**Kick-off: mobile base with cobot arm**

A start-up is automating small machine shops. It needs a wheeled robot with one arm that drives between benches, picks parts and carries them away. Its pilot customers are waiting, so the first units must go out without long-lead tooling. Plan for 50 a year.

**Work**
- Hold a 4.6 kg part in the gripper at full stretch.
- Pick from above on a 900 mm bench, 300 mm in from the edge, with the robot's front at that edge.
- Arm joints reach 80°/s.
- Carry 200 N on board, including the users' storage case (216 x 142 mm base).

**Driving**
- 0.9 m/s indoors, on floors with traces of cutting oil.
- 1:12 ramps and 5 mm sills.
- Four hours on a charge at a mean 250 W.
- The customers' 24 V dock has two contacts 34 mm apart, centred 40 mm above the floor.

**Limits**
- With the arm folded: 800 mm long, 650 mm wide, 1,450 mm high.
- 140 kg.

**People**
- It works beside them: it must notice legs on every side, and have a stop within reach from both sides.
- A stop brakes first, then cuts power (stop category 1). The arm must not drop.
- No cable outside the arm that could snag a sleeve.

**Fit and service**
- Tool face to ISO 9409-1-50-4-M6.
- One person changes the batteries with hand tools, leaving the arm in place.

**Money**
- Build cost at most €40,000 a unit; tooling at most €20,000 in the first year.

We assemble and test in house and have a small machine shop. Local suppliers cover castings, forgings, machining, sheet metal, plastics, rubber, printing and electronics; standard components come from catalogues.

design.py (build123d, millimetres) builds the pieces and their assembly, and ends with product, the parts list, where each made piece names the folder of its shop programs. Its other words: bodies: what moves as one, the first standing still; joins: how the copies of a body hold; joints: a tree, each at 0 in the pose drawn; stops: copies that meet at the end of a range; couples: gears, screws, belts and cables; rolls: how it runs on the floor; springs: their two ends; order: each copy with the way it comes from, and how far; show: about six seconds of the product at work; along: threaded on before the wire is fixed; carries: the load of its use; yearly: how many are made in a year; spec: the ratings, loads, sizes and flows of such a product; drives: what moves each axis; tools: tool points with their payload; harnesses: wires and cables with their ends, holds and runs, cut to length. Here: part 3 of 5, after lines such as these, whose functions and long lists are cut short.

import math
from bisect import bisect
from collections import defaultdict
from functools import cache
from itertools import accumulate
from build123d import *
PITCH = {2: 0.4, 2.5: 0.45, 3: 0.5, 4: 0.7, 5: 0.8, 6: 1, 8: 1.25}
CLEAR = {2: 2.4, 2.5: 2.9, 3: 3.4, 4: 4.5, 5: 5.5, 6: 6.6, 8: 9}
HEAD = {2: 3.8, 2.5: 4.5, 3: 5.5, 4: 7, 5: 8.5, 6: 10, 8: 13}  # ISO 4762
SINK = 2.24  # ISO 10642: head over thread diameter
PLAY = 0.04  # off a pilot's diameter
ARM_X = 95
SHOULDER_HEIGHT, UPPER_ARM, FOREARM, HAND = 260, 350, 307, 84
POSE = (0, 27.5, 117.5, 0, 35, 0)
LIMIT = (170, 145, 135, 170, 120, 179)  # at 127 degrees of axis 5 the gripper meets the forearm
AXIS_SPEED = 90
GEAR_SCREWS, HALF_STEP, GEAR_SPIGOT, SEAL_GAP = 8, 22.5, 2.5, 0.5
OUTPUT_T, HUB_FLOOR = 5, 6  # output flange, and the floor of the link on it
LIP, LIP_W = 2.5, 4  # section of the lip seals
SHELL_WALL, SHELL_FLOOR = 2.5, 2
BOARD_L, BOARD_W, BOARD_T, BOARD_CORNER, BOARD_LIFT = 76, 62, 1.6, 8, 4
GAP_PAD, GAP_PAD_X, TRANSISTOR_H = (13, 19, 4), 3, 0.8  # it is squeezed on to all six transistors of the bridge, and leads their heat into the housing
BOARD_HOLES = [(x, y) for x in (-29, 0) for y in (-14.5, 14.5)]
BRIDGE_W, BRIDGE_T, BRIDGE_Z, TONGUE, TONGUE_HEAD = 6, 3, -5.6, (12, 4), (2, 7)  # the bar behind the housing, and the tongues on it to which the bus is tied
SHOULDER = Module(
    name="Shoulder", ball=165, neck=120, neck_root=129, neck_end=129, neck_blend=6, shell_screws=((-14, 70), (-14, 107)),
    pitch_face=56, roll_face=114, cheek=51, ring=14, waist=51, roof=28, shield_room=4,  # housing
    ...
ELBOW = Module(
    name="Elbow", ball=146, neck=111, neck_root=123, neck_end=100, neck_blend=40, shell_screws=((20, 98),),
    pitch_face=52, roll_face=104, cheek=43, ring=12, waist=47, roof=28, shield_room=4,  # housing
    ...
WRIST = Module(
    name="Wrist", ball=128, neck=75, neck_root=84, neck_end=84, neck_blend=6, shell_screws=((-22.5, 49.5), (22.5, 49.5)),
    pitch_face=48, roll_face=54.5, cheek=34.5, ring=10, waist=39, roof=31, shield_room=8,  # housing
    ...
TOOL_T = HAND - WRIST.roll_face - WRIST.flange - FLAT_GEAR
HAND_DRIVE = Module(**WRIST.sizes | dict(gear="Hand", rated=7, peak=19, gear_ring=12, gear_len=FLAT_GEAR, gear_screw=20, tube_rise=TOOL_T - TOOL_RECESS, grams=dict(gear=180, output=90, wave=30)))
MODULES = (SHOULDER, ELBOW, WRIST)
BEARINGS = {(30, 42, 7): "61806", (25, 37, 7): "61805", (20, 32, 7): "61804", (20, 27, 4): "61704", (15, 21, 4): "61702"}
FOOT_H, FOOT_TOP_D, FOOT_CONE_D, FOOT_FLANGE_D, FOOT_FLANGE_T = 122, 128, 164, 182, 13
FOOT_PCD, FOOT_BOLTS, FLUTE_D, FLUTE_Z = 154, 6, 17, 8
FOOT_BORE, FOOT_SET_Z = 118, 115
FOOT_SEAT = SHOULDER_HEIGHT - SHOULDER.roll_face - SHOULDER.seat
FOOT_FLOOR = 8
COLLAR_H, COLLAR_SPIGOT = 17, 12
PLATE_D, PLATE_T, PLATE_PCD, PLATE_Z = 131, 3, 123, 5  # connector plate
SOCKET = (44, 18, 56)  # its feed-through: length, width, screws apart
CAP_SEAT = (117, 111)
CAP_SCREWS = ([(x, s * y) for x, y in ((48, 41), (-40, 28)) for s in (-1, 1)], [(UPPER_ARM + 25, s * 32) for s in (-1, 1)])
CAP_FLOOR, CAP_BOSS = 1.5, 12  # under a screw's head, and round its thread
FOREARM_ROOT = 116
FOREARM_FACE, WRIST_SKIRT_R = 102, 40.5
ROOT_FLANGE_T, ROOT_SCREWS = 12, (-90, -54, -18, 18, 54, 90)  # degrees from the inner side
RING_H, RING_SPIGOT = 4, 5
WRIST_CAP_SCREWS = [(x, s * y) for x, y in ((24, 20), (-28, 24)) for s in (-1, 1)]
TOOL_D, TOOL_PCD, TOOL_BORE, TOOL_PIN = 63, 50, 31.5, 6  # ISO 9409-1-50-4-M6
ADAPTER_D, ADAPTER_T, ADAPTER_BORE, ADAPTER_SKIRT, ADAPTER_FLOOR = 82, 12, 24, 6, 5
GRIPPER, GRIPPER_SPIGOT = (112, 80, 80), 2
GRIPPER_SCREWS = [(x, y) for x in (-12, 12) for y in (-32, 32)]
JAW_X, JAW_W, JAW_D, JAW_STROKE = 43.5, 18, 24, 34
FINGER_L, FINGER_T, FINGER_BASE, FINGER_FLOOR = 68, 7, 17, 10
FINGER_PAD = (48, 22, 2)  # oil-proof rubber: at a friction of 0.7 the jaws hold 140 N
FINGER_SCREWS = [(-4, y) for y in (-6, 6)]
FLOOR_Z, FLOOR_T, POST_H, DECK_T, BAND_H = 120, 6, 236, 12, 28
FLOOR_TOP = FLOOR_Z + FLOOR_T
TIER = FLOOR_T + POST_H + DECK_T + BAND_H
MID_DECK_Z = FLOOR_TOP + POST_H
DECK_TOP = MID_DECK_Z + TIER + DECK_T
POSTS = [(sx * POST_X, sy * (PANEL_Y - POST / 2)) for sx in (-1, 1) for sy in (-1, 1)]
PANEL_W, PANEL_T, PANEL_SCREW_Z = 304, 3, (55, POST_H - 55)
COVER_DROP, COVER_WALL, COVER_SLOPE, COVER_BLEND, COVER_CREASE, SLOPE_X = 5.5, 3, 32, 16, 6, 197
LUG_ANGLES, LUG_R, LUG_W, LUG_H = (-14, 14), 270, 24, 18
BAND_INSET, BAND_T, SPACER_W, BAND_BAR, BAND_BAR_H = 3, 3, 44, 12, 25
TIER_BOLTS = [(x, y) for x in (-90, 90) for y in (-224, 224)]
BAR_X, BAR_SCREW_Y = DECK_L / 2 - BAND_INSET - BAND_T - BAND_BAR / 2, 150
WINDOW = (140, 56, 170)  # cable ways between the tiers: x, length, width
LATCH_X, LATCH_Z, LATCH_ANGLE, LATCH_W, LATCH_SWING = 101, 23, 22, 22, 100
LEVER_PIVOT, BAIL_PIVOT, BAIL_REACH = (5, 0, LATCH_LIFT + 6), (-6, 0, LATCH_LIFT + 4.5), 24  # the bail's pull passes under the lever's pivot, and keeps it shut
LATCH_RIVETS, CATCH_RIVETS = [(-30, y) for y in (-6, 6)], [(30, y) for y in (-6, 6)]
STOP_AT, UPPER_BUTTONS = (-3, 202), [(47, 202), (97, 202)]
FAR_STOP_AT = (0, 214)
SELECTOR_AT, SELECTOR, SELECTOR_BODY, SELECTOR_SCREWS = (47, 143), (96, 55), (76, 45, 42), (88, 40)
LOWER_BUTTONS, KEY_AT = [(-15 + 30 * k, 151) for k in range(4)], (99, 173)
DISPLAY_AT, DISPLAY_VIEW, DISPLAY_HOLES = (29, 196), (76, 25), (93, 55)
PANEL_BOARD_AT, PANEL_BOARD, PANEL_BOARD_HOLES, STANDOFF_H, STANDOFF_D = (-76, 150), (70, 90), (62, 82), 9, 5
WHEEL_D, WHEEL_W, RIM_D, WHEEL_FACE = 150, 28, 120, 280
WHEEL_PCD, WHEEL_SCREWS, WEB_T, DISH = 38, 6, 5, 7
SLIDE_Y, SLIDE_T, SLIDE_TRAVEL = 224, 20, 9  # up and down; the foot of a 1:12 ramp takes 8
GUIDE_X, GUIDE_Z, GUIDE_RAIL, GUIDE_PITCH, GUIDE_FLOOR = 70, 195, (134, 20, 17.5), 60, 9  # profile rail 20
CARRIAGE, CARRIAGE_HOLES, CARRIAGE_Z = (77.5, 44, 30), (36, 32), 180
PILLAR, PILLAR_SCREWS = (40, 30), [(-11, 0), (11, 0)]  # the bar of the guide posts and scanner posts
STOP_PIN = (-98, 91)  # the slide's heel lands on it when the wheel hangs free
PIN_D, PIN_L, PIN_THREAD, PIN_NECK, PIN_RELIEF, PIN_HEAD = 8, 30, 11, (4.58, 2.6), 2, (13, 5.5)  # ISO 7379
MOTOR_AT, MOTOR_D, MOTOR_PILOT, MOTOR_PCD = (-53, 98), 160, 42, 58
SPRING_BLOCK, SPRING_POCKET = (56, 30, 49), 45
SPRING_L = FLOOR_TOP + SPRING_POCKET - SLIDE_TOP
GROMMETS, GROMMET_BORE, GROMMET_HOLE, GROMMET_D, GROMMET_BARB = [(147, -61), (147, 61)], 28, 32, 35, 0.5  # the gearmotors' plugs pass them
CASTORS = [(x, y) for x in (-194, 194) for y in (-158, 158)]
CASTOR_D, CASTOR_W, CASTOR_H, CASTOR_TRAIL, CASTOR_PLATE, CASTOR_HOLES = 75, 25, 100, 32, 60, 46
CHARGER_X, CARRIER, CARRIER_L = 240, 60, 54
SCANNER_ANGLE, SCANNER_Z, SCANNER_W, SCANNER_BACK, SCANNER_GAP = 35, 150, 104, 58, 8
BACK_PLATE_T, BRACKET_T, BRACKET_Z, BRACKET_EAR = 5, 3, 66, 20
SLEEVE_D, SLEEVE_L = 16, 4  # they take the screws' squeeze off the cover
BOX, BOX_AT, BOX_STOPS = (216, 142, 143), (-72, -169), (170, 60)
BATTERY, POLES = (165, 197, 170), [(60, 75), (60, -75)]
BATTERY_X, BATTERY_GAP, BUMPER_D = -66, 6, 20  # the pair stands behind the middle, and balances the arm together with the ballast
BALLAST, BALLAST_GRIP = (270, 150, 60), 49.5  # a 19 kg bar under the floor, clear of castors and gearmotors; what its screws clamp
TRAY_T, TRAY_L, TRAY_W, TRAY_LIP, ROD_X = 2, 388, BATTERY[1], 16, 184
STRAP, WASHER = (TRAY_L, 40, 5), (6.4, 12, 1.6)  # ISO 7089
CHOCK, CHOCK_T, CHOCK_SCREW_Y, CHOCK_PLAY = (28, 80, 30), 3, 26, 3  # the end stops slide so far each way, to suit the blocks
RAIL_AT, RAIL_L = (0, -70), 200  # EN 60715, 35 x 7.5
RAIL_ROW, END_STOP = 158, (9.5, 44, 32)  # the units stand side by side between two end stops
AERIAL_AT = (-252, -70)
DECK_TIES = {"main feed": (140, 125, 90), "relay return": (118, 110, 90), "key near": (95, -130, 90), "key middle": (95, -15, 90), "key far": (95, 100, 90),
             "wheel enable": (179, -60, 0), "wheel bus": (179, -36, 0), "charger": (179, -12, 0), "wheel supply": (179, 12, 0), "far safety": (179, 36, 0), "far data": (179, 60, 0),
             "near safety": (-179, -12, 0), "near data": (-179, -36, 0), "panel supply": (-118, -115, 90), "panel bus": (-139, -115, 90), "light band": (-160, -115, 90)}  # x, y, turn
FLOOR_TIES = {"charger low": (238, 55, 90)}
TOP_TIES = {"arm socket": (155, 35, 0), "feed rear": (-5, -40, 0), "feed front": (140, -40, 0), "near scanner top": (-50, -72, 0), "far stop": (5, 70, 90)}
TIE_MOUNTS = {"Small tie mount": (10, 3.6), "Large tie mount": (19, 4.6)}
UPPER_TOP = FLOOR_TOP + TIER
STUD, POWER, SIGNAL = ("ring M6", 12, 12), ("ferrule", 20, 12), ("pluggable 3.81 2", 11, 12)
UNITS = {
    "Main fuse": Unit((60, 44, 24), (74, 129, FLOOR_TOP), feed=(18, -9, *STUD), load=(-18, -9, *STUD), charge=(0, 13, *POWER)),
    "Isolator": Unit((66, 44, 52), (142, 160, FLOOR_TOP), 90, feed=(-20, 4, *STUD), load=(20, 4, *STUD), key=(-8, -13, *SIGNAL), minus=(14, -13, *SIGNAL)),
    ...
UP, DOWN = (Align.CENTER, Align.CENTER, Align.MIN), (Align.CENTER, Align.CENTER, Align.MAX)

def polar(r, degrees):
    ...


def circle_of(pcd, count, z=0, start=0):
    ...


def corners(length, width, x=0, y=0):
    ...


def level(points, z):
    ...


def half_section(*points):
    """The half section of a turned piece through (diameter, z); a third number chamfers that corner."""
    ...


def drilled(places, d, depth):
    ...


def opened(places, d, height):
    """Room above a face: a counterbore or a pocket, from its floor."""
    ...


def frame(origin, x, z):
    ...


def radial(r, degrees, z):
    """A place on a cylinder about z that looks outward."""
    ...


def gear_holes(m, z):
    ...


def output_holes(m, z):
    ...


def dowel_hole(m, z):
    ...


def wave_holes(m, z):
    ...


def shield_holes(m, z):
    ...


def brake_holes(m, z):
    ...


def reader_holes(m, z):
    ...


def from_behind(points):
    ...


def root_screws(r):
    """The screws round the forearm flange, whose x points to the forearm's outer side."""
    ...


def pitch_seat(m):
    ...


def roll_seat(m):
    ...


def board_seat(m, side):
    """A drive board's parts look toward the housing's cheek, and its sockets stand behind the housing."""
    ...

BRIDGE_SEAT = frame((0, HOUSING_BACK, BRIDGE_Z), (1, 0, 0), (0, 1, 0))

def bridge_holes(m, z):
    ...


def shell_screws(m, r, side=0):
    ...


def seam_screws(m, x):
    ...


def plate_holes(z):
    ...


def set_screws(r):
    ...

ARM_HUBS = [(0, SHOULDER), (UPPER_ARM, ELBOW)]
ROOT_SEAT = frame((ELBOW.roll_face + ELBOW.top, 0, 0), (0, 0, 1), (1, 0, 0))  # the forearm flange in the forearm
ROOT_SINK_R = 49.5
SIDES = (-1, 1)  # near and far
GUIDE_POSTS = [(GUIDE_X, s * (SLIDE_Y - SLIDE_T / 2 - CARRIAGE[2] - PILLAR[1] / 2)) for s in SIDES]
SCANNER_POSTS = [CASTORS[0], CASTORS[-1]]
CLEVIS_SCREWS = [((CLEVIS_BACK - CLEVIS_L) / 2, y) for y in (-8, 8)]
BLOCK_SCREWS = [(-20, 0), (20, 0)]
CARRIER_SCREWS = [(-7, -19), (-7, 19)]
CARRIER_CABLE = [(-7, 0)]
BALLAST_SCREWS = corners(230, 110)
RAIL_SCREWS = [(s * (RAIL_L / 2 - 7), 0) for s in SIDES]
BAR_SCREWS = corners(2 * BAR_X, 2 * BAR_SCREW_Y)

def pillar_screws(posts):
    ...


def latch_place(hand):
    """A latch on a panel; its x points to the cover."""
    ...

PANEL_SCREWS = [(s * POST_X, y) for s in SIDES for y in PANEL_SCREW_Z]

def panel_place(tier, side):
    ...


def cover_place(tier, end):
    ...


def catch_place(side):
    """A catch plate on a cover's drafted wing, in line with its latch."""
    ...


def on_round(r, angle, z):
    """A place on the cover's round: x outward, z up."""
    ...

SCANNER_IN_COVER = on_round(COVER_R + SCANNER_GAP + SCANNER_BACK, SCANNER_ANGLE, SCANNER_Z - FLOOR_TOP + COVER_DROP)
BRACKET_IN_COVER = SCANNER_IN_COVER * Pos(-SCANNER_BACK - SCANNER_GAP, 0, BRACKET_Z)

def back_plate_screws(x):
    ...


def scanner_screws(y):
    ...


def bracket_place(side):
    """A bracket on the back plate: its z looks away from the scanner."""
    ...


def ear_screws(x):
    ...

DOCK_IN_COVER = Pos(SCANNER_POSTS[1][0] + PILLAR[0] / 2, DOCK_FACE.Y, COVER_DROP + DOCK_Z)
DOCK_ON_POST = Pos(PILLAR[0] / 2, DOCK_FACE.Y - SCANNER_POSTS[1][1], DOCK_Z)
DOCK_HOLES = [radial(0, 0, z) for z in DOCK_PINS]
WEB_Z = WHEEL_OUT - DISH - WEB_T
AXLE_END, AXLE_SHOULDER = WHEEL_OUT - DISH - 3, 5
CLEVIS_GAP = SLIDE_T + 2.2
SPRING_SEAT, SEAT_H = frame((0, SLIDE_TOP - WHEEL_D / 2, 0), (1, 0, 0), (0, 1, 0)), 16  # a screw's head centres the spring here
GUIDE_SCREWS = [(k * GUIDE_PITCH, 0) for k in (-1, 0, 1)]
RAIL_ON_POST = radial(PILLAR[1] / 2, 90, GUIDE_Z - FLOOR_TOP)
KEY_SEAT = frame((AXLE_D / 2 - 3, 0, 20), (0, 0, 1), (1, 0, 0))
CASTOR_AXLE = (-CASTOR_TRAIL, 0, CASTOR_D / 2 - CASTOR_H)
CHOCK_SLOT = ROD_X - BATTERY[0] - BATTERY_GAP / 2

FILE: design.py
def stud(places):
    """An M6 terminal with its nut, and room for a ring lug under it."""
    with Locations(*places):
        Cylinder(7, 3, align=UP)
        Cylinder(3, 12, align=UP)
        with Locations((0, 0, 4.5)):
            Cylinder(5.5, 5, align=UP)


def make_battery():
    with BuildPart() as battery:
        Box(*BATTERY, align=UP)
        fillet(battery.edges().filter_by(Axis.Z), 6)
        with Locations(*[(s * BATTERY[0] / 2, 0, BATTERY[2] - 25) for s in SIDES]):  # its grips
            Box(36, 90, 24, mode=Mode.SUBTRACT)
        stud(level(POLES, BATTERY[2]))
    return battery.part


def rail_section(grow=0):
    """EN 60715, 35 x 7.5."""
    half = [(12.5 - grow, 1 + grow), (12.5 - grow, 7.5), (17.5 + grow, 7.5), (17.5 + grow, 6.5), (13.5 + grow, 6.5), (13.5 + grow, 0)]
    with BuildSketch(Plane.YZ) as sketch:
        Polygon(*half[::-1], *[(-y, z) for y, z in half], align=None)
    return sketch.sketch


def make_rail():
    with BuildPart() as rail:
        extrude(rail_section(), RAIL_L / 2, both=True)
        drilled(level(RAIL_SCREWS, 1), CLEAR[4], 1)
    return rail.part


def make_end_stop():
    with BuildPart() as stop:
        with Locations((0, 0, 3)):
            Box(*END_STOP, align=UP)
        chamfer(stop.edges().filter_by(Axis.X).group_by(Axis.Z)[-1], 8)
        extrude(rail_section(0.05), END_STOP[0], both=True, mode=Mode.SUBTRACT)
    return stop.part


def make_unit(name):
    unit = UNITS[name]
    length, width, height = unit.size
    with BuildPart() as box:
        with Locations((0, 0, height)):
            Box(length, width, height - 3 * unit.rail, align=DOWN)
        fillet(box.edges().filter_by(Axis.Z), 3)
        if unit.rail:
            extrude(rail_section(0.05), length, both=True, mode=Mode.SUBTRACT)
        else:
            Box(length + 24, min(width - 8, 40), 3, align=UP)
            drilled(level(unit.ears, 3), CLEAR[4], 3)
        for x, y, plug, *size in unit.ports.values():
            if plug == STUD[0]:
                stud([(x, y, height)])
            else:
                with Locations((x, y, height)):
                    Box(*size, 3, align=UP)
    return box.part


def make_aerial():
    with BuildPart() as aerial:
        revolve(half_section((0, -20), (26, -20, 7), (28, 0), (12, 0), (12, 16), (0, 16)), Axis.Z)
    return aerial.part


BUTTON_DEPTH = 42


def make_button_body():
    with BuildPart() as body:
        revolve(half_section((0, -BUTTON_DEPTH), (20, -BUTTON_DEPTH, 1), (20, -16), (22, -16, 0.5), (22, 0), (28, 0), (28, 4, 1.5), (21, 4), (21, 1.9), (23, 1.9), (23, 1), (0, 1)), Axis.Z)
    return body.part


def make_button_cap():
    with BuildPart() as cap:
        revolve(half_section((0, 1), (22.8, 1), (22.8, 1.9), (20.8, 1.9), (20.8, 3.8, 0.6), (0, 3.8)), Axis.Z)
    return cap.part


def make_stop_head():
    with BuildPart() as head:
        revolve(half_section((0, 1), (20, 1), (20, 14), (30, 17), (30, 28), (0, 28)), Axis.Z)
        fillet(head.edges().sort_by(Axis.Z)[-1], 5)
    return head.part


def make_switch_key():
    """The lock with its key, and the spare key that hangs from it."""
    with BuildPart() as key:
        revolve(half_section((0, 1), (20.6, 1), (20.6, 8, 1.5), (0, 8)), Axis.Z)
        with BuildSketch(Plane.YZ), Locations((0, 18)):
            RectangleRounded(22, 22, 7)
        extrude(amount=1.2, both=True)
        with Locations((0, -14, 22)):
            Torus(8, 0.8)
        with BuildSketch(Plane.YZ):
            with Locations((-29, 22)):
                Circle(10)
            with Locations((-44, 22)):
                Rectangle(22, 7)
        extrude(amount=1.2, both=True)
    return key.part


def make_selector():
    with BuildPart() as unit:
        Box(*SELECTOR, 8, align=UP)
        fillet(unit.edges().filter_by(Axis.Z), 2)
        Box(*SELECTOR_BODY, align=DOWN)
        with Locations((0, 0, 8)):
            Box(88, 24, 2, align=DOWN, mode=Mode.SUBTRACT)
        opened(level(corners(*SELECTOR_SCREWS), 0), 3, 6.5)
    return unit.part


def make_selector_keys():
    with BuildPart() as keys, Locations((-8, 0, 6)):
        Box(72, 24, 1.5, align=UP)
        with GridLocations(17, 0, 4, 1):
            Box(14, 16, 3, align=UP)
    return keys.part


def make_selector_reader():
    with BuildPart() as reader, Locations((36, 0, 6)):
        Box(16, 24, 5, align=UP)
        with Locations((0, 0, 2)):
            Box(5, 17, 3, align=UP, mode=Mode.SUBTRACT)
    return reader.part


def make_display():
    with BuildPart() as display:
        Box(DISPLAY_HOLES[0] + 6, DISPLAY_HOLES[1] + 6, BOARD_T, align=DOWN)
        Box(96, 40, STANDOFF_H - 0.4, align=UP)
        with Locations((-20, 14, 0)):  # its serial adapter
            Box(42, 19, 8, align=DOWN)
        drilled(level(corners(*DISPLAY_HOLES), 0), 3.2, BOARD_T)
    return display.part


def box_notch(grow=0):
    """The recess for the box's latch."""
    with BuildSketch(Plane.XZ.offset(BOX[1] / 2 - 12)) as sketch:
        Polygon((-30 - grow, BOX[2] - 48 - grow), (30 + grow, BOX[2] - 48 - grow), (44 + grow, BOX[2] + 10), (-44 - grow, BOX[2] + 10), align=None)
        fillet(sketch.vertices().group_by(Axis.Y)[0], 10 + grow)
    return sketch.sketch


def make_box():
    with BuildPart() as room:
        with Locations((0, 0, 8)):
            Box(BOX[0] - 5, BOX[1] - 5, BOX[2], align=UP)
        fillet(room.edges().filter_by(Axis.Z), 5.5)
        extrude(box_notch(2.5), 2.5, both=True, mode=Mode.SUBTRACT)
        extrude(box_notch(2.5), 12, mode=Mode.SUBTRACT)
    with BuildPart() as tub:
        Box(*BOX, align=UP)
        fillet(tub.edges().filter_by(Axis.Z), 8)
        add(room.part, mode=Mode.SUBTRACT)
        extrude(box_notch(), 12, mode=Mode.SUBTRACT)
        with Locations(*[(0, 10 - BOX[1] / 2, BOX[2] - drop) for drop in (21, 34)]):  # the ribs that the latch takes
            Box(62, 10, 3)
        with BuildSketch(Plane.XZ), Locations((BOX[0] / 2, BOX[2])):  # the grip at one end
            Polygon((0, -82), (13, -40), (13, -18), (0, -10), align=None)
        extrude(amount=40, both=True)
        opened(level(corners(*BOX_STOPS), 0), HEAD[6] + 0.6, 6.5)  # it stands over four stops
    return tub.part


def make_box_lid():
    with BuildPart() as lid:
        with Locations((0, 0, BOX[2])):
            Box(BOX[0] - 2, BOX[1] - 2, 8, align=UP)
        fillet(lid.edges().filter_by(Axis.Z), 8)
        chamfer(lid.edges().group_by(Axis.Z)[-1], 5)
        extrude(box_notch(), 12, mode=Mode.SUBTRACT)
    return lid.part


def make_box_latch():
    with BuildPart() as latch:
        with Locations((0, 7 - BOX[1] / 2, BOX[2] - 3)):
            Box(74, 10, 22)
        fillet(latch.edges().filter_by(Axis.X).group_by(Axis.Y)[0], 4)
    return latch.part


# ---- Standard parts
def make_screw(standard, m, length):
    with BuildPart() as screw:
        if standard == "ISO10642":
            revolve(half_section((0, -length), (m, -length, 0.12 * m), (m, (1 - SINK) * m / 2), (SINK * m, 0), (0, 0)), Axis.Z)
            top = 0
        else:
            head, top, edge = (HEAD[m], m, 0.1 * m) if standard == "ISO4762" else (1.9 * m, 0.55 * m, 0.42 * m) if standard == "ISO7380" else (1.9 * m, 0.8 * m, 0.3 * m)
            revolve(half_section((0, -length), (m, -length, 0.12 * m), (m, 0), (head, 0), (head, top, edge), (0, top)), Axis.Z)
        with BuildSketch(Plane.XY.offset(top)):
            RegularPolygon(0.4 * m, 6)
        extrude(amount=-0.4 * m, mode=Mode.SUBTRACT)
    return screw.part


def make_set_screw(m, length):
    with BuildPart() as screw:
        revolve(half_section((0, -length), (m, -length, 1), (m, 0, 0.5), (0, 0)), Axis.Z)
        with BuildSketch():
            RegularPolygon(0.29 * m, 6)
        extrude(amount=-2, mode=Mode.SUBTRACT)
    return screw.part


def make_shoulder_screw():
    """The origin is the shoulder's end."""
    top = PIN_L + PIN_HEAD[1]
    with BuildPart() as screw:
        with Locations((0, 0, top)):
            Cylinder(PIN_HEAD[0] / 2, PIN_HEAD[1], align=DOWN)
        chamfer(screw.edges().group_by(Axis.Z)[-1], 0.04 * PIN_HEAD[0])
        with BuildSketch(Plane.XY.offset(top)):
            RegularPolygon(2, 6, major_radius=False)
        extrude(amount=-3.3, mode=Mode.SUBTRACT)
        with Locations((0, 0, PIN_L)):
            Cylinder(0.47 * PIN_D, PIN_RELIEF, align=DOWN)
        Cylinder(PIN_D / 2, PIN_L - PIN_RELIEF, align=UP)
        chamfer(screw.edges().group_by(Axis.Z)[0], 0.03 * PIN_D)
        Cylinder(PIN_NECK[0] / 2, PIN_NECK[1], align=DOWN)
        with Locations((0, 0, -PIN_THREAD)):
            Cylinder(3, PIN_THREAD - PIN_NECK[1], align=UP)
        chamfer(screw.edges().group_by(Axis.Z)[0], 0.6 * PITCH[6])
    return screw.part


def make_nut(m, flats, height):
    with BuildPart() as nut:
        with BuildSketch():
            RegularPolygon(flats / 2, 6, major_radius=False, rotation=30)
            Circle(m / 2, mode=Mode.SUBTRACT)
        extrude(amount=height)
    return nut.part


def make_sleeve(bore, outside, length):
    with BuildPart() as sleeve:
        Cylinder(outside / 2, length, align=UP)
        opened([(0, 0, 0)], bore, length)
    return sleeve.part


def make_pin(d, z0, z1):
    with BuildPart() as pin:
        revolve(half_section((0, z0), (d, z0, 0.4), (d, z1, 0.4), (0, z1)), Axis.Z)
    return pin.part


def make_rivet(d, grip):
    with BuildPart() as rivet:
        revolve(half_section((0, -grip - 1.8), (1.75 * d, -grip - 1.8, 1.5), (1.75 * d, -grip), (d, -grip), (d, 0), (1.75 * d, 0), (1.75 * d, 1.8, 1.5), (0, 1.8)), Axis.Z)
    return rivet.part


def make_tie_mount(size, height):
    with BuildPart() as mount:
        Box(size, size, 1, align=UP)
        Box(8, 4, height, align=UP)
        with Locations((0, 0, 1)):
            Box(4, 4, height - 2.1, align=UP, mode=Mode.SUBTRACT)
    return mount.part

# ---- Where each copy stands, which body carries it, and the order in which it goes in
PLACES, BODIES, JOINS, JOINTS, COUPLES, DRIVES, STOPS, SPRINGS, SCREWS, TIED = defaultdict(list), defaultdict(list, base=[]), [], [], [], [], [], [], {}, {}
SCREW_NAMES = {"ISO4762": "Cap screw M", "ISO7380": "Button screw M", "ISO10642": "Countersunk screw M", "TAPPING": "Tapping screw "}
ABOVE, BELOW = [0, 0, 1], [0, 0, -1]


def point(place, *at):
    return [round(v, 3) for v in (place * Pos(*(at or (0, 0, 0)))).position]


def way(place, *along):
    return [round(v, 6) for v in (place * Pos(*(along or ABOVE))).position - place.position]


def copy(piece, place, body="base"):
    PLACES[piece].append(place)
    BODIES[body].append(name := f"{piece}-{len(PLACES[piece])}")
    return name


def place_of(name):
    piece, _, number = name.rpartition("-")
    return PLACES[piece][int(number) - 1]


class Order(list):
    """Steps of assembly."""

    def put(self, pieces, place, come, travel, body="base", join=None):
        """One piece, or the pieces of one bought unit; join is (how, to which copy)."""
        names = [copy(piece, place, body) for piece in pieces.split(", ")]
        JOINS.extend([[names[0], join[1], join[0]]] if join else [])
        self.step(names, come, travel)
        return names[0]

    def step(self, names, come, travel, **more):
        self.append({"put": names, "from": come, "travel": travel, **more} if any("put" in step for step in self) else {"put": names})

    def each(self, piece, places, travel, body="base", sense=1, join=None):
        """Copies that each come along their own z."""
        ways = defaultdict(list)
        for place in places:
            ways[tuple(way(place, 0, 0, sense))].append(copy(piece, place, body))
        for come, names in ways.items():
            self.step(names, list(come), travel)
            JOINS.extend([name, join[1], join[0]] for name in names if join)
        return sum(ways.values(), [])

    def screws(self, standard, m, length, place, spots, body="base", sunk=0):
        """Machine screws go in with medium-strength threadlocker."""
        SCREWS[piece := f"{SCREW_NAMES[standard]}{m}x{length}"] = (standard, m, length)
        return self.each(piece, [place * (p if isinstance(p, Location) else Pos(p)) for p in spots], length + sunk + 2, body)

    def mounts(self, host, places, body="base", small=False):
        """Mounts for cable ties, by the ties' names; the wires run along their x."""
        piece = "Small tie mount" if small or body != "base" else "Large tie mount"
        for name, place in places.items():
            TIED[name] = self.put(piece, place, way(place), 20, body, ("glue", host)), TIE_MOUNTS[piece][1]

    def group(self, name, steps, come, travel):
        self.append({"group": name, "steps": steps})
        self.step(["@" + name], come, travel)


def hinge(name, on, moves, place, **more):
    JOINTS.append({"name": name, "type": "hinge", "on": on, "moves": moves, "at": point(place), "axis": way(place), **more})


def fit_bearing(steps, size, place, come, case, spinner):
    outer, inner = (copy(f"Bearing {BEARINGS[size]} {ring} ring", place, body) for ring, body in (("outer", case), ("inner", spinner)))
    steps.step([outer, inner], come, 45)
    return outer, inner


def fit_drive(module, m, axis, seat, output, case, link):
    """Builds the cartridge of one axis and screws it into its module. output is the seat, turned as the link stands."""
    steps, shaft_steps, flange_steps, spinner = Order(), Order(), Order(), f"rotor {axis}"
    front, rear, own, geared = way(seat), way(seat, *BELOW), lambda piece: f"{m.name} {piece}", lambda piece: f"{m.gear} {piece}"
    housing = steps.put(own("motor housing"), seat, front, 0, case)
    steps.put(own("shaft seal"), seat * Pos(0, 0, m.front[2] + SEAL_GAP), front, 10, case, ("press", housing))
    shaft = shaft_steps.put(own("rotor shaft"), seat, rear, 0, spinner)
    _, front_ring = fit_bearing(shaft_steps, m.front, seat, front, case, spinner)
    rotor = shaft_steps.put(own("rotor"), seat, rear, 60, spinner, ("glue", shaft))
    _, rear_ring = fit_bearing(shaft_steps, m.rear, seat * Pos(0, 0, m.shield_end + 2), rear, case, spinner)
    JOINS.extend([ring, shaft, "press"] for ring in (front_ring, rear_ring))
    steps.group(f"shaft {axis}", shaft_steps, rear, 75)  # the outer rings slide into their seats
    stator = steps.put(f"{own('stator')}, {own('windings')}", seat, rear, 65, case, ("glue", housing))  # a mandrel through the shaft holds it against the magnets' pull
    steps.put(own("shim ring"), seat, rear, 35, case)
    steps.put(own("end shield"), seat, rear, 35, case)
    steps.screws("ISO4762", *m.shield_screw, seat, from_behind(shield_holes(m, m.shield_end)), case)
    steps.step([copy(own("brake"), seat, case), copy(own("brake disc"), seat, spinner)], rear, 25)
    steps.screws("ISO4762", m.small, m.brake_screw, seat, from_behind(brake_holes(m, m.brake_end + m.small)), case)
    steps.put(own("encoder ring"), seat, rear, 10, spinner, ("glue", shaft))
    steps.put("Encoder reader", seat * Pos(m.reader_x, 0, m.brake_end), rear, 10, case)
    steps.screws("ISO4762", 2, 5, seat, from_behind(reader_holes(m, m.brake_end - 2)), case)
    flexspline, ring, wave = copy(geared("flexspline"), seat, case), copy(geared("circular spline"), output, link), copy(geared("wave generator"), seat, spinner)
    steps.step([flexspline, ring, wave], front, 30)
    steps.screws("ISO4762", m.small, round(2 * m.small + 1), seat, wave_holes(m, m.wave_web), spinner, m.wave_t)
    steps.put(own("tube seal"), seat * Pos(0, 0, m.wave_z + m.wave_t - m.tube_seal[1]), front, 10, spinner, ("press", wave))
    module.group(f"drive {axis}", steps, front, 65)
    module.screws("ISO4762", m.screw, m.gear_screw, seat, gear_holes(m, m.flange + m.gear_ring), case)
    flange = flange_steps.put({4: "Forearm flange", 6: "Tool flange"}.get(axis, own("output flange")), output * Pos(0, 0, m.top), front, 0, link)
    flange_steps.put("Dowel pin 3x12" if m is HAND_DRIVE else "Dowel pin 3x14", output * Pos(*dowel_hole(m, m.top)), rear, 15, link, ("press", flange))
    module.group(f"flange {axis}", flange_steps, front, 15)
    tube, bush = module.put(geared("cable tube"), output, front, 115, link, ("glue", flange)), copy(own("tube bush"), output, link)
    module.append({"put": [bush], "path": [way(seat, 0, 0, -6), [0, 70, 0]]})
    JOINS.append([bush, tube, "press"])
    limit, pose = LIMIT[axis - 1], POSE[axis - 1]
    hinge(f"axis {axis}", *((link, case) if axis % 2 else (case, link)), seat * Pos(0, 0, m.top), range=[-limit - pose, limit - pose])  # the controller keeps the arm off the deck
    hinge(spinner, case, spinner, seat)
    COUPLES.append({"follows": spinner, "drive": f"axis {axis}", "ratio": (m.ratio + 1) * (-1) ** axis, "between": [wave, ring], "unit": True})
    DRIVES.append({"joint": f"axis {axis}", "by": [stator, rotor], "rated": m.rated, "peak": m.peak, "speed": AXIS_SPEED, "brake": True})


def build_module(m, place, pitch, roll, pitch_link, roll_output):
    """pitch and roll: the axis's number and the body on its output."""
    steps, case = Order(), m.name.lower()
    housing = steps.put(f"{m.name} housing", place, ABOVE, 0, case)
    fit_drive(steps, HAND_DRIVE if m is WRIST else m, roll[0], place * roll_seat(m), roll_output, case, roll[1])
    fit_drive(steps, m, pitch[0], place * pitch_seat(m), pitch_link * Pos(0, 0, m.pitch_face), case, pitch[1])
    steps.each(f"{m.name} tie bridge", [place * BRIDGE_SEAT], 50, case)
    steps.screws("ISO4762", 2.5, 8, place * BRIDGE_SEAT, bridge_holes(m, BRIDGE_T), case)
    for _, side in sorted(((pitch[0], 1), (roll[0], -1))):
        seat = place * board_seat(m, side)
        steps.each("Board spacer", [seat * Pos(p) for p in level(BOARD_HOLES, BOARD_T)], 10, case, -1)
        steps.put("Gap pad", seat * Pos(GAP_PAD_X, 0, BOARD_T + BOARD_LIFT), way(seat, *BELOW), 10, case, ("glue", housing))
        steps.put("Drive board", seat, way(seat, *BELOW), 25, case)
        steps.screws("ISO4762", 2.5, 10, seat, from_behind(level(BOARD_HOLES, 0)), case)
    return steps


def fit_shells(steps, m, place):
    case = m.name.lower()
    for side, hand in ((1, "right"), (-1, "left")):
        steps.put(f"{m.name} shell {hand}", place, way(place, side, 0, 0), 70, case)
    steps.screws("ISO4762", 3, 6, place, shell_screws(m, m.gear_d / 2 + SHELL_FLOOR), case)
    steps.screws("TAPPING", 2.9, 9.5, place, seam_screws(m, -3), case)


def fit_lip_seal(steps, m, hub, link, body):
    steps.put(f"{m.name} lip seal", hub * Pos(0, 0, m.pitch_face + m.flange), way(hub, *BELOW), 15, body, ("press", link))


def screw_hub(steps, m, hub, body):
    steps.screws("ISO4762", m.screw, m.link_screw, hub, output_holes(m, m.pitch_face + m.seat + HUB_FLOOR), body)


def in_hub(m, hub, x):
    return hub * Pos(x, 0, m.pitch_face + m.seat + HUB_FLOOR)


def link_at(origin, lean):
    """A link that leans so far from upright, toward -x."""
    up, over = polar(1, lean)
    return frame(origin, (-over, 0, up), (0, -1, 0))


FOOT_AT = Pos(ARM_X, 0, DECK_TOP)
SHOULDER_AT = FOOT_AT * Pos(0, 0, SHOULDER_HEIGHT)
UPPER_ARM_AT = link_at(SHOULDER_AT.position, POSE[1])
ELBOW_HUB = UPPER_ARM_AT * Pos(UPPER_ARM, 0, 0)
ELBOW_AT = Pos(ELBOW_HUB.position) * Rot(0, 180 - POSE[1] - POSE[2], 0)
FOREARM_AT = link_at(ELBOW_AT.position, POSE[1] + POSE[2])
WRIST_HUB = FOREARM_AT * Pos(FOREARM, 0, 0)
WRIST_AT = Pos(WRIST_HUB.position) * Rot(0, 180 - POSE[1] - POSE[2] - POSE[4], 0)
TOOL_AT = WRIST_AT * Pos(0, 0, -HAND) * Rot(180, 0, 0)
GRIPPER_AT = TOOL_AT * Pos(0, 0, ADAPTER_T)


def build_arm():
    arm, foot, upper, fore = Order(), Order(), Order(), Order()
    near, far, down_forearm = [0, -1, 0], [0, 1, 0], way(FOREARM_AT, 1, 0, 0)
    arm.group("shoulder module", build_module(SHOULDER, SHOULDER_AT, (2, "upper arm"), (1, "base"), UPPER_ARM_AT, SHOULDER_AT * Pos(0, 0, -SHOULDER.roll_face) * Rot(180, 0, 0)), ABOVE, 0)
    foot.put("Foot", FOOT_AT, ABOVE, 0)
    collar = foot.put("Foot collar", FOOT_AT * Pos(0, 0, FOOT_H), ABOVE, 20)
    foot.each("Set screw M6x6", [FOOT_AT * p for p in set_screws(FOOT_BORE / 2 - PLAY + 6)], 10)
    foot.put("Shoulder lip seal", FOOT_AT * Pos(0, 0, FOOT_H + COLLAR_H - LIP_W - 1), ABOVE, 10, join=("press", collar))
    foot.mounts("Foot-1", {"foot": FOOT_AT * overhead(25, 0, FOOT_SEAT - FOOT_FLOOR, 0)}, small=True)
    arm.group("foot", foot, BELOW, 45)
    arm.screws("ISO4762", 4, 20, FOOT_AT, from_behind(output_holes(SHOULDER, FOOT_SEAT - FOOT_FLOOR)))
    plate = FOOT_AT * Pos(0, 0, PLATE_Z - PLATE_T)
    arm.put("Connector plate", plate, BELOW, 10)
    arm.screws("ISO7380", 3, 8, plate, from_behind(plate_holes(0)))
    arm.put("Arm socket", plate, BELOW, 20)
    arm.screws("ISO4762", 3, 6, plate, from_behind([(s * SOCKET[2] / 2, 0, -3) for s in SIDES]))

    link = upper.put("Upper arm", UPPER_ARM_AT, near, 0, "upper arm")
    for m, hub in ((SHOULDER, UPPER_ARM_AT), (ELBOW, ELBOW_HUB)):
        fit_lip_seal(upper, m, hub, link, "upper arm")
    upper.mounts(link, {"shoulder hub": in_hub(SHOULDER, UPPER_ARM_AT, 28), "elbow hub": in_hub(ELBOW, ELBOW_HUB, -21.5)}, "upper arm")
    arm.group("upper arm", upper, near, 50)
    screw_hub(arm, SHOULDER, UPPER_ARM_AT, "upper arm")
    root = FOREARM_AT * ROOT_SEAT
    arm.group("elbow module", build_module(ELBOW, ELBOW_AT, (3, "upper arm"), (4, "forearm"), ELBOW_HUB, root * Pos(0, 0, -ELBOW.top)), far, 50)
    screw_hub(arm, ELBOW, ELBOW_HUB, "upper arm")
    arm.screws("ISO4762", 3, 12, root, output_holes(ELBOW, OUTPUT_T), "forearm")
    arm.mounts("Forearm flange-1", {"forearm root": root * Pos(21.5, 0, ROOT_FLANGE_T)}, "forearm")

    link = fore.put("Forearm", FOREARM_AT, near, 0, "forearm")
    mouth = FOREARM_AT * Pos(FOREARM_ROOT, 0, 0) * Rot(0, 90, 0)
    fore.put("Elbow lip seal", mouth * Pos(0, 0, RING_SPIGOT), way(mouth, *BELOW), 15, "forearm", ("press", link))
    fore.put("Forearm collar", mouth, way(mouth, *BELOW), 10, "forearm", ("glue", link))
    fit_lip_seal(fore, WRIST, WRIST_HUB, link, "forearm")
    fore.mounts(link, {"wrist hub": in_hub(WRIST, WRIST_HUB, -19.5)}, "forearm")
    arm.group("forearm", fore, down_forearm, 40)
    arm.screws("ISO10642", 4, 10, root, root_screws(ROOT_SINK_R), "forearm")
    flange = TOOL_AT * Pos(0, 0, -TOOL_T)
    arm.group("wrist module", build_module(WRIST, WRIST_AT, (5, "forearm"), (6, "hand"), WRIST_HUB, flange * Pos(0, 0, -HAND_DRIVE.top)), far, 40)
    screw_hub(arm, WRIST, WRIST_HUB, "forearm")
    arm.screws("ISO4762", 3, 12, flange, output_holes(WRIST, OUTPUT_T), "hand")
    return arm


def fit_hand(steps):
    steps.put("Dowel pin 6x16", TOOL_AT * Pos(-TOOL_PCD / 2, 0, -8), BELOW, 12, "hand", ("press", "Tool flange-1"))
    steps.put("Tool adapter", TOOL_AT, BELOW, 20, "hand")
    steps.screws("ISO4762", 6, 12, TOOL_AT, circle_of(TOOL_PCD, 4, ADAPTER_FLOOR, 45), "hand", ADAPTER_T)
    steps.put("Tool contacts", GRIPPER_AT * Pos(0, 0, -GRIPPER_SPIGOT), BELOW, 15, "hand", ("glue", "Tool adapter-1"))
    seats = {f"jaw {k + 1}": GRIPPER_AT * Rot(0, 0, 180 * k) * Pos(JAW_X, 0, GRIPPER[2] + 1) for k in range(2)}
    gripper, jaws = copy("Gripper", GRIPPER_AT, "hand"), [copy("Gripper jaw", seat, body) for body, seat in seats.items()]
    steps.step([gripper, *jaws], BELOW, 10)
    steps.screws("ISO4762", 4, 40, GRIPPER_AT, level(GRIPPER_SCREWS, 34), "hand", 50)
    for jaw, (body, seat) in zip(jaws, seats.items()):
        finger = steps.put("Finger", seat, BELOW, 10, body)
        steps.screws("ISO4762", 4, 16, seat, level(FINGER_SCREWS, FINGER_FLOOR), body, FINGER_L)
        steps.each("Finger pad", [seat * frame((JAW_W / 2 - FINGER_T, 0, FINGER_L - FINGER_PAD[0] / 2), (0, 0, 1), (-1, 0, 0))], 15, body, join=("glue", finger))
        JOINTS.append({"name": body, "type": "slide", "on": "hand", "moves": body, "at": point(seat), "axis": way(seat, -1, 0, 0), "range": [0, JAW_STROKE]})
        STOPS.extend({"joint": body, "at": at, "between": [jaw, gripper]} for at in (0, JAW_STROKE))
        DRIVES.append({"joint": body, "by": [gripper, jaw], "rated": 100, "peak": 100, "speed": 80, "brake": True})  # one motor moves both jaws together


def close_arm(steps):
    for m, place in zip(MODULES, (SHOULDER_AT, ELBOW_AT, WRIST_AT)):
        fit_shells(steps, m, place)
    for end, (_, m) in enumerate(ARM_HUBS):
        steps.put(f"{m.name} cap", UPPER_ARM_AT, way(UPPER_ARM_AT), 15, "upper arm")
        steps.screws("ISO4762", 3, 6, UPPER_ARM_AT, level(CAP_SCREWS[end], CAP_SEAT[end] + CAP_FLOOR), "upper arm")
    face = WRIST_HUB * Pos(0, 0, FOREARM_FACE)
    steps.put("Wrist cap", face, way(face), 15, "forearm")
    steps.screws("ISO4762", 3, 6, face, level(WRIST_CAP_SCREWS, CAP_FLOOR), "forearm")


HANDS = {-1: "near", 1: "far"}


def wheel_place(side):
    return frame((0, side * (SLIDE_Y + SLIDE_T / 2), WHEEL_D / 2), (-side, 0, 0), (0, side, 0))


def fit_wheel_drive(steps, side):
    hand, out, axle = HANDS[side], [0, side, 0], wheel_place(side)
    guide, unit, sprung, wheel = Order(), Order(), f"{hand} slide", f"{hand} wheel"
    post = Pos(*GUIDE_POSTS[side > 0], FLOOR_TOP) * Rot(0, 0, 90 - 90 * side)
    rail, hanger, seat = post * RAIL_ON_POST, Pos(STOP_PIN[0], side * SLIDE_Y, FLOOR_Z), Pos(0, side * SLIDE_Y, FLOOR_TOP)
    carriage = rail * Pos(CARRIAGE_Z - GUIDE_Z, 0, 0)
    guide.put("Guide post", post, ABOVE, 0)
    guide.put("Guide rail", rail, out, 10)
    guide.screws("ISO4762", 5, 20, rail, level(GUIDE_SCREWS, GUIDE_FLOOR))
    guide.put("Guide carriage", carriage, ABOVE, GUIDE_RAIL[0], sprung)
    steps.group(f"{hand} guide", guide, ABOVE, 10)
    steps.screws("ISO4762", 8, 25, post, from_behind(level(PILLAR_SCREWS, -FLOOR_T)))
    steps.put(f"Clevis {hand}", hanger, BELOW, 10)
    steps.screws("ISO4762", 6, 16, hanger, level(CLEVIS_SCREWS, FLOOR_T))
    steps.put("Spring block", seat, ABOVE, 10)
    steps.screws("ISO4762", 6, 55, seat, level(BLOCK_SCREWS, SPRING_BLOCK[2]))
    spring = steps.put("Wheel spring", seat * Pos(0, 0, SPRING_POCKET - SPRING_L), BELOW, SPRING_L)
    slide = unit.put("Drive slide", frame((0, side * SLIDE_Y, WHEEL_D / 2), (1, 0, 0), (0, -1, 0)), out, 0, sprung)
    unit.screws("ISO4762", 8, 12, place_of(slide), [SPRING_SEAT], sprung)
    motor, shaft = copy(f"Gearmotor {hand}", axle, sprung), copy(f"Gearmotor {hand} shaft", axle, wheel)
    unit.step([motor, shaft], [0, -side, 0], 60)
    unit.screws("ISO4762", 6, 30, axle, circle_of(MOTOR_PCD, 4, 0, 45), sprung)
    unit.put("Wheel key", axle * KEY_SEAT, way(axle, 1, 0, 0), 5, wheel)
    unit.put("Wheel hub", axle, out, 35, wheel)
    unit.put("Axle washer", axle * Pos(0, 0, AXLE_END), out, 5, wheel)
    unit.screws("ISO4762", 6, 12, axle, [(0, 0, AXLE_END + 2)], wheel)
    steps.group(f"{hand} drive", unit, BELOW, 140)
    steps.screws("ISO7380", 5, 25, carriage, level(corners(*CARRIAGE_HOLES), CARRIAGE[2] + SLIDE_T), sprung)
    pin = steps.put("Stop screw", frame((STOP_PIN[0], side * (SLIDE_Y - CLEVIS_GAP / 2), STOP_PIN[1]), (1, 0, 0), out), out, 45)
    JOINTS.append({"name": sprung, "type": "slide", "on": "base", "moves": sprung, "at": point(carriage, 0, 0, GUIDE_RAIL[2] / 2), "axis": ABOVE, "range": [-SLIDE_TRAVEL, SLIDE_TRAVEL]})
    hinge(wheel, sprung, wheel, axle * Rot(90 - 90 * side, 0, 0))
    STOPS.extend({"joint": sprung, "at": at, "between": [slide, other]} for at, other in ((SLIDE_TRAVEL, "Chassis floor-1"), (-SLIDE_TRAVEL, pin)))
    SPRINGS.append({"copy": spring, "from": [sprung, point(place_of(spring))], "to": ["base", point(seat, 0, 0, SPRING_POCKET)]})
    DRIVES.append({"joint": wheel, "by": [motor, shaft], "rated": 12, "peak": 30, "speed": 800, "brake": True})


def fit_wheel(steps, side):
    wheel, axle, body = Order(), wheel_place(side), f"{HANDS[side]} wheel"
    rim, tread = wheel.put("Wheel rim", axle, ABOVE, 0, body), copy("Tread", axle, body)
    wheel.append({"put": [tread], "in_place": "poured"})  # the rubber is pressed round the rim and vulcanised in a mould
    JOINS.append([tread, rim, "overmould"])
    steps.group(body, wheel, way(axle), 30)
    steps.screws("ISO7380", 4, 12, axle, circle_of(WHEEL_PCD, WHEEL_SCREWS, WEB_Z + WEB_T, 30), body)


def fit_castor(steps, number, x, y):
    top, swivel, wheel = Pos(x, y, CASTOR_H), f"castor {number}", f"castor wheel {number}"
    axle = top * Pos(CASTOR_AXLE) * Rot(-90, 0, 0)
    steps.put("Castor spacer", top, BELOW, 10)
    steps.step([copy("Castor plate", top), copy("Castor fork", top, swivel), copy("Castor wheel", axle, wheel), copy("Castor tyre", axle, wheel)], BELOW, 10)
    steps.screws("ISO7380", 6, 30, top, from_behind(level(corners(CASTOR_HOLES, CASTOR_HOLES), -2.5)))
    hinge(swivel, "base", swivel, top)
    hinge(wheel, swivel, wheel, axle)


def fit_units(steps, z):
    for name, unit in UNITS.items():
        if unit.place.position.Z == z and not unit.rail:
            steps.put(name, unit.place, ABOVE, 20)
            steps.screws("ISO7380", 4, 8, unit.place, level(unit.ears, 3))


def fit_posts(steps, z):
    steps.each("Post", [Pos(x, y, z) * Rot(0, 0, 180 * (y > 0)) for x, y in POSTS], 10)
    steps.screws("ISO4762", 8, 25, Pos(0, 0, z - FLOOR_T), from_behind(level(POSTS, 0)))


def fit_button(steps, pieces, place, at):
    steps.put(pieces, place * Pos(*at, PANEL_T), way(place), 50)
    steps.put("Button nut", place * Pos(*at, -4), way(place, *BELOW), 45)


def fit_panel(steps, tier, side):
    panel, place = Order(), panel_place(tier, side)
    out, inside = way(place), way(place, *BELOW)
    sheet = panel.put((("Rear panel", "Upper rear panel") if side > 0 else ("Lower panel", "Upper panel"))[tier], place, out, 0)
    if tier:
        fit_button(panel, "Stop button, Stop button head", place, FAR_STOP_AT if side > 0 else STOP_AT)
    if side < 0 and tier:
        for at in UPPER_BUTTONS:
            fit_button(panel, "Push button, Push button cap", place, at)
        panel.put("Mode selector, Mode selector keys, Mode selector reader", place * Pos(*SELECTOR_AT, PANEL_T), out, 50)
        panel.screws("ISO7380", 3, 8, place, from_behind(level(corners(*SELECTOR_SCREWS, *SELECTOR_AT), 0)))
    elif side < 0:
        holes = corners(*DISPLAY_HOLES, *DISPLAY_AT) + corners(*PANEL_BOARD_HOLES, *PANEL_BOARD_AT)
        panel.each("Weld standoff", [place * p for p in from_behind(level(holes, 0))], 15, join=("weld", sheet))
        for at in LOWER_BUTTONS:
            fit_button(panel, "Push button, Push button cap", place, at)
        fit_button(panel, "Key switch, Key switch key", place, KEY_AT)
        panel.put("Display", place * Pos(*DISPLAY_AT, -STANDOFF_H), inside, 50)
        panel.put("Panel board", place * Pos(*PANEL_BOARD_AT, -STANDOFF_H) * Rot(0, 180, 0), inside, 50)
        panel.screws("ISO7380", 3, 8, place, from_behind(level(holes, -STANDOFF_H - BOARD_T)))
    steps.group(f"{HANDS[side]} panel {tier + 1}", panel, out, 60)
    steps.screws("ISO7380", 4, 12, place, level(PANEL_SCREWS, PANEL_T))


def fit_latch(steps, tier, end, side):
    latch, catch = panel_place(tier, side) * latch_place(-side * end), cover_place(tier, end) * catch_place(side * end)
    lever, bail = (f"{part} {len(PLACES['Latch']) + 1}" for part in ("latch", "bail"))
    steps.step([copy("Latch", latch), copy("Latch lever", latch, lever), copy("Latch bail", latch, bail), copy("Latch catch", catch)], [0, side, 0], 15)
    steps.each("Latch rivet", [latch * Pos(*p, 1.5) for p in LATCH_RIVETS] + [catch * Pos(*p, 1.5) for p in CATCH_RIVETS], 10)
    hinge(lever, "base", lever, latch * Pos(LEVER_PIVOT) * Rot(-90, 0, 0), range=[0, LATCH_SWING], after={bail: LATCH_SWING}, holds_by="hand")
    hinge(bail, lever, bail, latch * Pos(BAIL_PIVOT) * Rot(90, 0, 0), range=[0, LATCH_SWING], holds_by="hand")


def fit_cover(steps, tier, end):
    """Its two latches alone hold a cover, and it draws off endwise."""
    cover, place = Order(), cover_place(tier, end)
    shell = cover.put(("Lower cover", "Upper cover")[tier], place, ABOVE, 0)
    for lug in (place * on_round(LUG_R, angle, COVER_DROP) for angle in LUG_ANGLES):
        cover.put("Cover lug", lug, way(lug, -1, 0, 0), 10, join=("glue", shell))
    if not tier:
        fit_scanner(cover, place)
    steps.group(f"cover {2 * tier + (end > 0) + 1}", cover, [end, 0, 0], 200)
    for side in SIDES:
        fit_latch(steps, tier, end, side)


def fit_scanner(steps, cover):
    plate = cover * BRACKET_IN_COVER
    out = way(plate, 1, 0, 0)
    steps.put("Scanner dock", cover * DOCK_IN_COVER, way(plate, -1, 0, 0), 20)
    steps.each("Cover sleeve", [plate * p for p in back_plate_screws(-SLEEVE_L)], 10)
    steps.put("Scanner plate", plate, out, 10)
    steps.screws("ISO10642", 6, 20, plate, back_plate_screws(BACK_PLATE_T))
    for side, hand in ((1, "left"), (-1, "right")):
        steps.put(f"Scanner bracket {hand}", plate * bracket_place(side), out, 10)
    steps.screws("ISO4762", 5, 8, plate, ear_screws(BACK_PLATE_T + BRACKET_T))
    steps.put("Scanner, Scanner hood, Scanner ring, Scanner lid, Scanner plug", cover * SCANNER_IN_COVER, out, 90)
    steps.screws("ISO7380", 5, 10, plate, scanner_screws(SCANNER_W / 2 + BRACKET_T))


def fit_batteries(steps):
    """With the strap, the rear rod and its chock taken off, the blocks slide out at the rear over a clear floor."""
    tray = Pos(BATTERY_X, 0, FLOOR_TOP + TRAY_T)
    ends = [tray * Rot(0, 0, turn) for turn in (0, 180)]
    steps.put("Battery tray", tray * Pos(0, 0, -TRAY_T), ABOVE, 250)
    front = steps.put("Battery", ends[0] * Pos((BATTERY[0] + BATTERY_GAP) / 2, 0, 0), [-1, 0, 0], 400)
    steps.each("Battery bumper", [tray * Pos(0, y, 0) * radial(BATTERY_GAP / 2, 0, z) for y, z in corners(140, 90, 0, 70)], 10, sense=-1, join=("glue", front))
    steps.put("Battery", ends[1] * Pos((BATTERY[0] + BATTERY_GAP) / 2, 0, 0), [-1, 0, 0], 230)
    steps.each("Battery chock", [end * Pos(ROD_X - CHOCK_SLOT, 0, 0) for end in ends], 20)
    washers = level(corners(2 * ROD_X, 2 * CHOCK_SCREW_Y), CHOCK_T)
    steps.each("Washer M6", [tray * Pos(p) for p in washers], 10)
    steps.screws("ISO4762", 6, 12, tray * Pos(0, 0, WASHER[2]), washers)
    steps.each("Battery rod", [end * Pos(ROD_X, 0, BATTERY[2] + 14) for end in ends], 25)
    steps.put("Battery strap", tray * Pos(0, 0, BATTERY[2]), ABOVE, 25)
    steps.each("Nut M6", [end * Pos(ROD_X, 0, BATTERY[2] + STRAP[2]) for end in ends], 20)


def overhead(x, y, z, turn):
    return Pos(x, y, z) * Rot(0, 0, turn) * Rot(180, 0, 0)

def build_robot():
    steps, upper = Order(), Order()
    steps.put("Chassis floor", Pos(0, 0, FLOOR_Z), ABOVE, 0)
    fit_posts(steps, FLOOR_TOP)
    for end, at in zip(SIDES, SCANNER_POSTS):
        post = steps.put("Scanner post", Pos(*at, FLOOR_TOP) * Rot(0, 0, 90 - 90 * end), ABOVE, 10)
        steps.each("Dock pin", [place_of(post) * DOCK_ON_POST * p for p in DOCK_HOLES], 20, join=("glue", post))
    steps.screws("ISO4762", 8, 25, Pos(0, 0, FLOOR_Z), from_behind(level(pillar_screws(SCANNER_POSTS), 0)))
    steps.each("Grommet", [Pos(*at, FLOOR_TOP) for at in GROMMETS], 15, join=("snap", "Chassis floor-1"))
    for side in SIDES:
        fit_wheel_drive(steps, side)
    for number, (x, y) in enumerate(CASTORS, 1):
        fit_castor(steps, number, x, y)
    under = Pos(BATTERY_X, 0, FLOOR_Z)
    steps.put("Ballast", under, BELOW, 10)
    steps.screws("ISO4762", 6, 55, under, from_behind(level(BALLAST_SCREWS, -BALLAST_GRIP)), sunk=BALLAST[2] - BALLAST_GRIP)
    steps.put("Contact carrier", Pos(CHARGER_X, 0, FLOOR_Z - CARRIER / 2), BELOW, 10)
    steps.put("Charging contacts", Pos(CHARGER_X, 0, FLOOR_Z - CARRIER), BELOW, 10)
    steps.screws("ISO4762", 6, 80, Pos(CHARGER_X, 0, 0), level(CARRIER_SCREWS, FLOOR_TOP))
    steps.put("Charger bush", Pos(CHARGER_X, 0, FLOOR_TOP) * Pos(CARRIER_CABLE[0]), ABOVE, 10, join=("press", "Chassis floor-1"))
    fit_units(steps, FLOOR_TOP)
    steps.mounts("Chassis floor-1", {name: Pos(x, y, FLOOR_TOP) * Rot(0, 0, turn) for name, (x, y, turn) in FLOOR_TIES.items()})
    controller = UNITS["Wheel controller"]
    steps.mounts("Wheel controller-1", {f"{hand} motor": controller.place * Pos(y, 0, 0) * radial(controller.size[1] / 2, 90, 25) for hand, (_, y) in zip(HANDS.values(), GROMMETS)})
    fit_batteries(steps)
    steps.put("Middle deck", Pos(0, 0, MID_DECK_Z), ABOVE, 10)
    steps.screws("ISO4762", 8, 30, Pos(0, 0, MID_DECK_Z), level(POSTS + pillar_screws(GUIDE_POSTS), DECK_T))
    steps.mounts("Middle deck-1", {name: overhead(x, y, MID_DECK_Z, turn) for name, (x, y, turn) in DECK_TIES.items()})
    band = Pos(0, 0, MID_DECK_Z + DECK_T)
    bars = steps.each("Band bar", [band * Pos(end * BAR_X, 0, 0) for end in SIDES], 10)
    steps.screws("ISO7380", 4, 35, band, level(BAR_SCREWS, BAND_BAR_H))
    spacers = steps.each("Tier spacer", [band * Rot(0, 0, turn) for turn in (0, 180)], 30)
    light = steps.put("Light band", band * Pos(0, 0, 1), ABOVE, 30)
    JOINS.extend([light, back, "glue"] for back in spacers + bars)
    for side in SIDES:
        fit_panel(steps, 0, side)

    floor = upper.put("Upper floor", Pos(0, 0, FLOOR_Z + TIER), ABOVE, 0)
    fit_posts(upper, UPPER_TOP)
    rail = upper.put("Mounting rail", Pos(*RAIL_AT, UPPER_TOP), ABOVE, 10)
    first, last = [("End stop", place_of(rail) * Pos(s * (RAIL_ROW + END_STOP[0]) / 2, 0, 0)) for s in SIDES]
    for name, place in (first, *[(name, UNITS[name].place) for name in ("Second contactor", "First contactor", "Safety controller")], last):
        upper.put(name, place, [1, 0, 0], 200, join=("clamp", rail))  # each has a sprung foot, and clips on and off from above
    upper.screws("ISO7380", 4, 8, place_of(rail), level(RAIL_SCREWS, 1))
    fit_units(upper, UPPER_TOP)
    for x, side in [(s * WINDOW[0], side) for s in SIDES for side in SIDES]:
        upper.put("Edge trim", Pos(x + side * WINDOW[1] / 2, 0, UPPER_TOP - FLOOR_T / 2) * Rot(0, 0, 90 - 90 * side), [-side, 0, 0], 10, join=("clamp", floor))
    upper.put("Aerial", Pos(*AERIAL_AT, FLOOR_Z + TIER), BELOW, 20)
    upper.put("Aerial nut", Pos(*AERIAL_AT, UPPER_TOP), ABOVE, 15)
    steps.group("upper tier", upper, ABOVE, 40)
    steps.screws("ISO4762", 8, 45, Pos(0, 0, UPPER_TOP), level(TIER_BOLTS, 0))
    for side in SIDES:
        fit_panel(steps, 1, side)
    deck = Pos(0, 0, DECK_TOP)
    steps.put("Top deck", deck * Pos(0, 0, -DECK_T), ABOVE, 10)
    steps.screws("ISO10642", 8, 30, deck, level(POSTS, 0))
    steps.screws("ISO4762", 6, 12, deck, level(corners(*BOX_STOPS, *BOX_AT), 0))
    steps.mounts("Top deck-1", {name: overhead(x, y, DECK_TOP - DECK_T, turn) for name, (x, y, turn) in TOP_TIES.items()})

    steps.group("arm", build_arm(), ABOVE, 30)
    for x, y, z in circle_of(FOOT_PCD, FOOT_BOLTS, FLUTE_Z):  # each is laid into its flute from the side
        steps[-1] = {"put": steps.screws("ISO4762", 8, 20, FOOT_AT, [(x, y, z)]), "path": [[0, 0, 30], [round(x / 2), round(y / 2), 0]]}
    fit_hand(steps)
    close_arm(steps)
    for tier in (1, 0):
        for end in SIDES:
            fit_cover(steps, tier, end)
    for side in SIDES:
        fit_wheel(steps, side)
    steps.put("Box, Box lid, Box latch", deck * Pos(BOX_AT), ABOVE, 8, join=("rests", "Top deck-1"))
    return steps


ORDER = build_robot()


# ---- Wiring
# 24 V battery: two 12.8 V 50 Ah lithium blocks -> main fuse 40 A -> isolator, worked by the key switch -> fuse block, all 10 mm2.
# Charger, 15 A, 4 mm2: contacts -> its own fuse of 20 A -> the battery's side of the isolator. With the key off, a docked robot charges and is dead.
# MOTOR, 15 A: fuse block -> both contactors -> brake chopper -> arm socket -> bus (2 + 2 x AWG18) -> the bridges of drive boards 1 to 6 -> motor k (J3).
# WHEELS, 20 A: fuse block -> both contactors -> brake chopper -> wheel controller, 4 mm2 -> each gearmotor's phases.
# SAFE, 5 A: fuse block -> the safety controller's two relay contacts in series -> every brake coil and every gate supply, in arm and wheel controller.
#   No bridge can feed it. Brake k (J4) has a fuse of 0.5 A on its board.
# +24V logic, 3 A, which no stop cuts: the drives' controllers, encoder k (J5, with a cell that keeps its turns), the gripper and the wheels' encoders.
# 24 V controls, 3 x 3 A, 0.5 or 0.75 mm2: computer (radio by USB, the scanners' range data by Ethernet); safety controller (scanners, two stop buttons, two buttons,
#   mode selector, contactor coils); panel board (display, four buttons, light band).
# Stop button or scanner, stop category 1: the drives brake for 0.5 s, then the safety controller opens SAFE and both contactors. Torque is off and all brakes close.
# Release button, while it is held: SAFE closes and the contactors stay open. The axis chosen on the lower panel moves by hand, damped by its shorted windings.
FREE_LENGTHS = {  # from end or hold to the next
    "Motor 1": [90], "Brake 1": [70], "Encoder 1": [90], "Motor 2": [90], "Brake 2": [39], "Encoder 2": [70], "Shoulder link": [85], "Motor 4": [85], "Brake 4": [65],
    "Encoder 4": [85], "Motor 3": [80], "Brake 3": [40], "Encoder 3": [60], "Elbow link": [65], "Motor 6": [39], "Brake 6": [40], "Encoder 6": [45], "Motor 5": [80],
    "Brake 5": [50], "Encoder 5": [65], "Wrist link": [45], "Foot bus": [120, 195, 55], "Upper arm bus": [65, 155, 310], "Elbow bus": [60, 140, 55], "Forearm bus": [47, 170, 170],
    "Wrist bus": [41, 130, 47], "Gripper bus": [45, 105], "Battery link": [280], "Battery plus": [225], "Fuse link": [165], "Main feed": [225, 190], "Main return": [235],
    "Charger": [132, 105, 305, 205, 260], "Key switch": [100, 120, 120, 210], "Relay return": [210, 265], "Drives' feed": [165], "Contactor link": [95],
    "Chopper feed": [90, 155, 85, 150, 220], "Arm feed": [135, 245, 235, 70, 125], "Wheel supply": [210, 250], "Wheel enable": [215, 295], "Gearmotor near": [250, 265],
    "Scanner near": [285, 375, 205], "Scan data near": [325, 440], "Gearmotor far": [250, 310], "Scanner far": [260, 350], "Scan data far": [295, 480],
    "First contactor coil": [90], "Second contactor coil": [160], "Computer supply": [105], "Safety supply": [180], "Safety data": [245], "Radio": [260], "Aerial": [180],
    "Wheel bus": [205, 330], "Panel bus": [360, 185], "Panel supply": [260, 120], "Light band": [115, 150], "Display": [85], "Lower buttons": [60, 40, 65, 95, 140],
    "Upper buttons": [105, 65, 65], "Stop button": [160], "Far stop button": [150, 225], "Mode selector": [130],
}
HARNESSES = []
BUS = [("MOTOR", "AWG18 PTFE flex red", 6.8), ("+24V", "AWG22 PTFE flex orange", 1.3), ("GND", "AWG18 PTFE flex black", 8.5), ("CANH", "AWG24 PTFE flex yellow", 0.05),
       ("MOTOR", "AWG18 PTFE flex red", 6.8), ("GND", "AWG18 PTFE flex black", 8.5), ("SAFE", "AWG22 PTFE flex blue", 2.1), ("CANL", "AWG24 PTFE flex green", 0.05)]
BUS_D, BUS_CONTACT = 4.9, 8.5  # the bundle, and the amps of its high-current contacts
TOOL_BUS = {2: ("+24V", "AWG24 PTFE flex orange", 1), 3: ("GND", "AWG24 PTFE flex black", 1), 4: BUS[3], 8: BUS[7]}
CAN = [("CANH", "AWG24 yellow", 0.05), ("CANL", "AWG24 green", 0.05), ("GND", "AWG24 black", 0.05)]
COLOURS = ("white", "brown", "green", "yellow", "grey", "pink", "blue", "red")  # DIN 47100


def plug(on, by, at, out=ABOVE, row=(1, 0, 0), **more):
    """An end on a copy, in the piece's coordinates."""
    place = place_of(on)
    return {"on": on, "by": by, "at": point(place, *at), "out": way(place, *out), "row": way(place, *row), **more}


def port(unit, name, out=None, pitch=9):
    x, y, by, *_ = UNITS[unit].ports[name]
    at = (x, y, UNITS[unit].size[2] + 3)
    more = {"ferrule": {"pitch": pitch}, "pluggable": {"keyed": "coding pins"}, "Mini-Fit": {"keyed": "each lead reaches its own socket only"}}.get(by.split()[0], {})
    return plug(unit + "-1", by, at, out, ABOVE) if out else plug(unit + "-1", by, at, **more)


def pole(battery, k, out):
    return plug(f"Battery-{battery}", "ring M6", (*POLES[k], BATTERY[2] + 3), out, ABOVE)


def socket(board, ref):
    return {"board": "Panel board-1" if board == "panel" else f"Drive board-{board}", "ref": ref}


def bus_socket(board, ref, threaded=True, **more):
    """Where the wires pass a cable tube, their contacts are threaded first and then pushed into the plug's housing."""
    return {**socket(board, ref), "keyed": "the two bus sockets lie in parallel, so either will do", "fitted_in_place": threaded, "amps": BUS_CONTACT, **more}


def contacts(button):
    return plug(button, "solder", (0, 0, -BUTTON_DEPTH), BELOW, pitch=4)


def supply(size, amps, plus="+24V"):
    return [(plus, f"{size} red", amps), ("GND", f"{size} black", amps)]


def signals(nets, size="AWG24", amps=0.1):
    return [(net, f"{size} {colour}", amps) for net, colour in zip(nets.split(), COLOURS)]


def tie(name, bundle):
    mount, height = TIED[name]
    return {"tie": mount, "at": point(place_of(mount), 0, 0, height + bundle / 2 + 0.1), "along": way(place_of(mount), 1, 0, 0)}
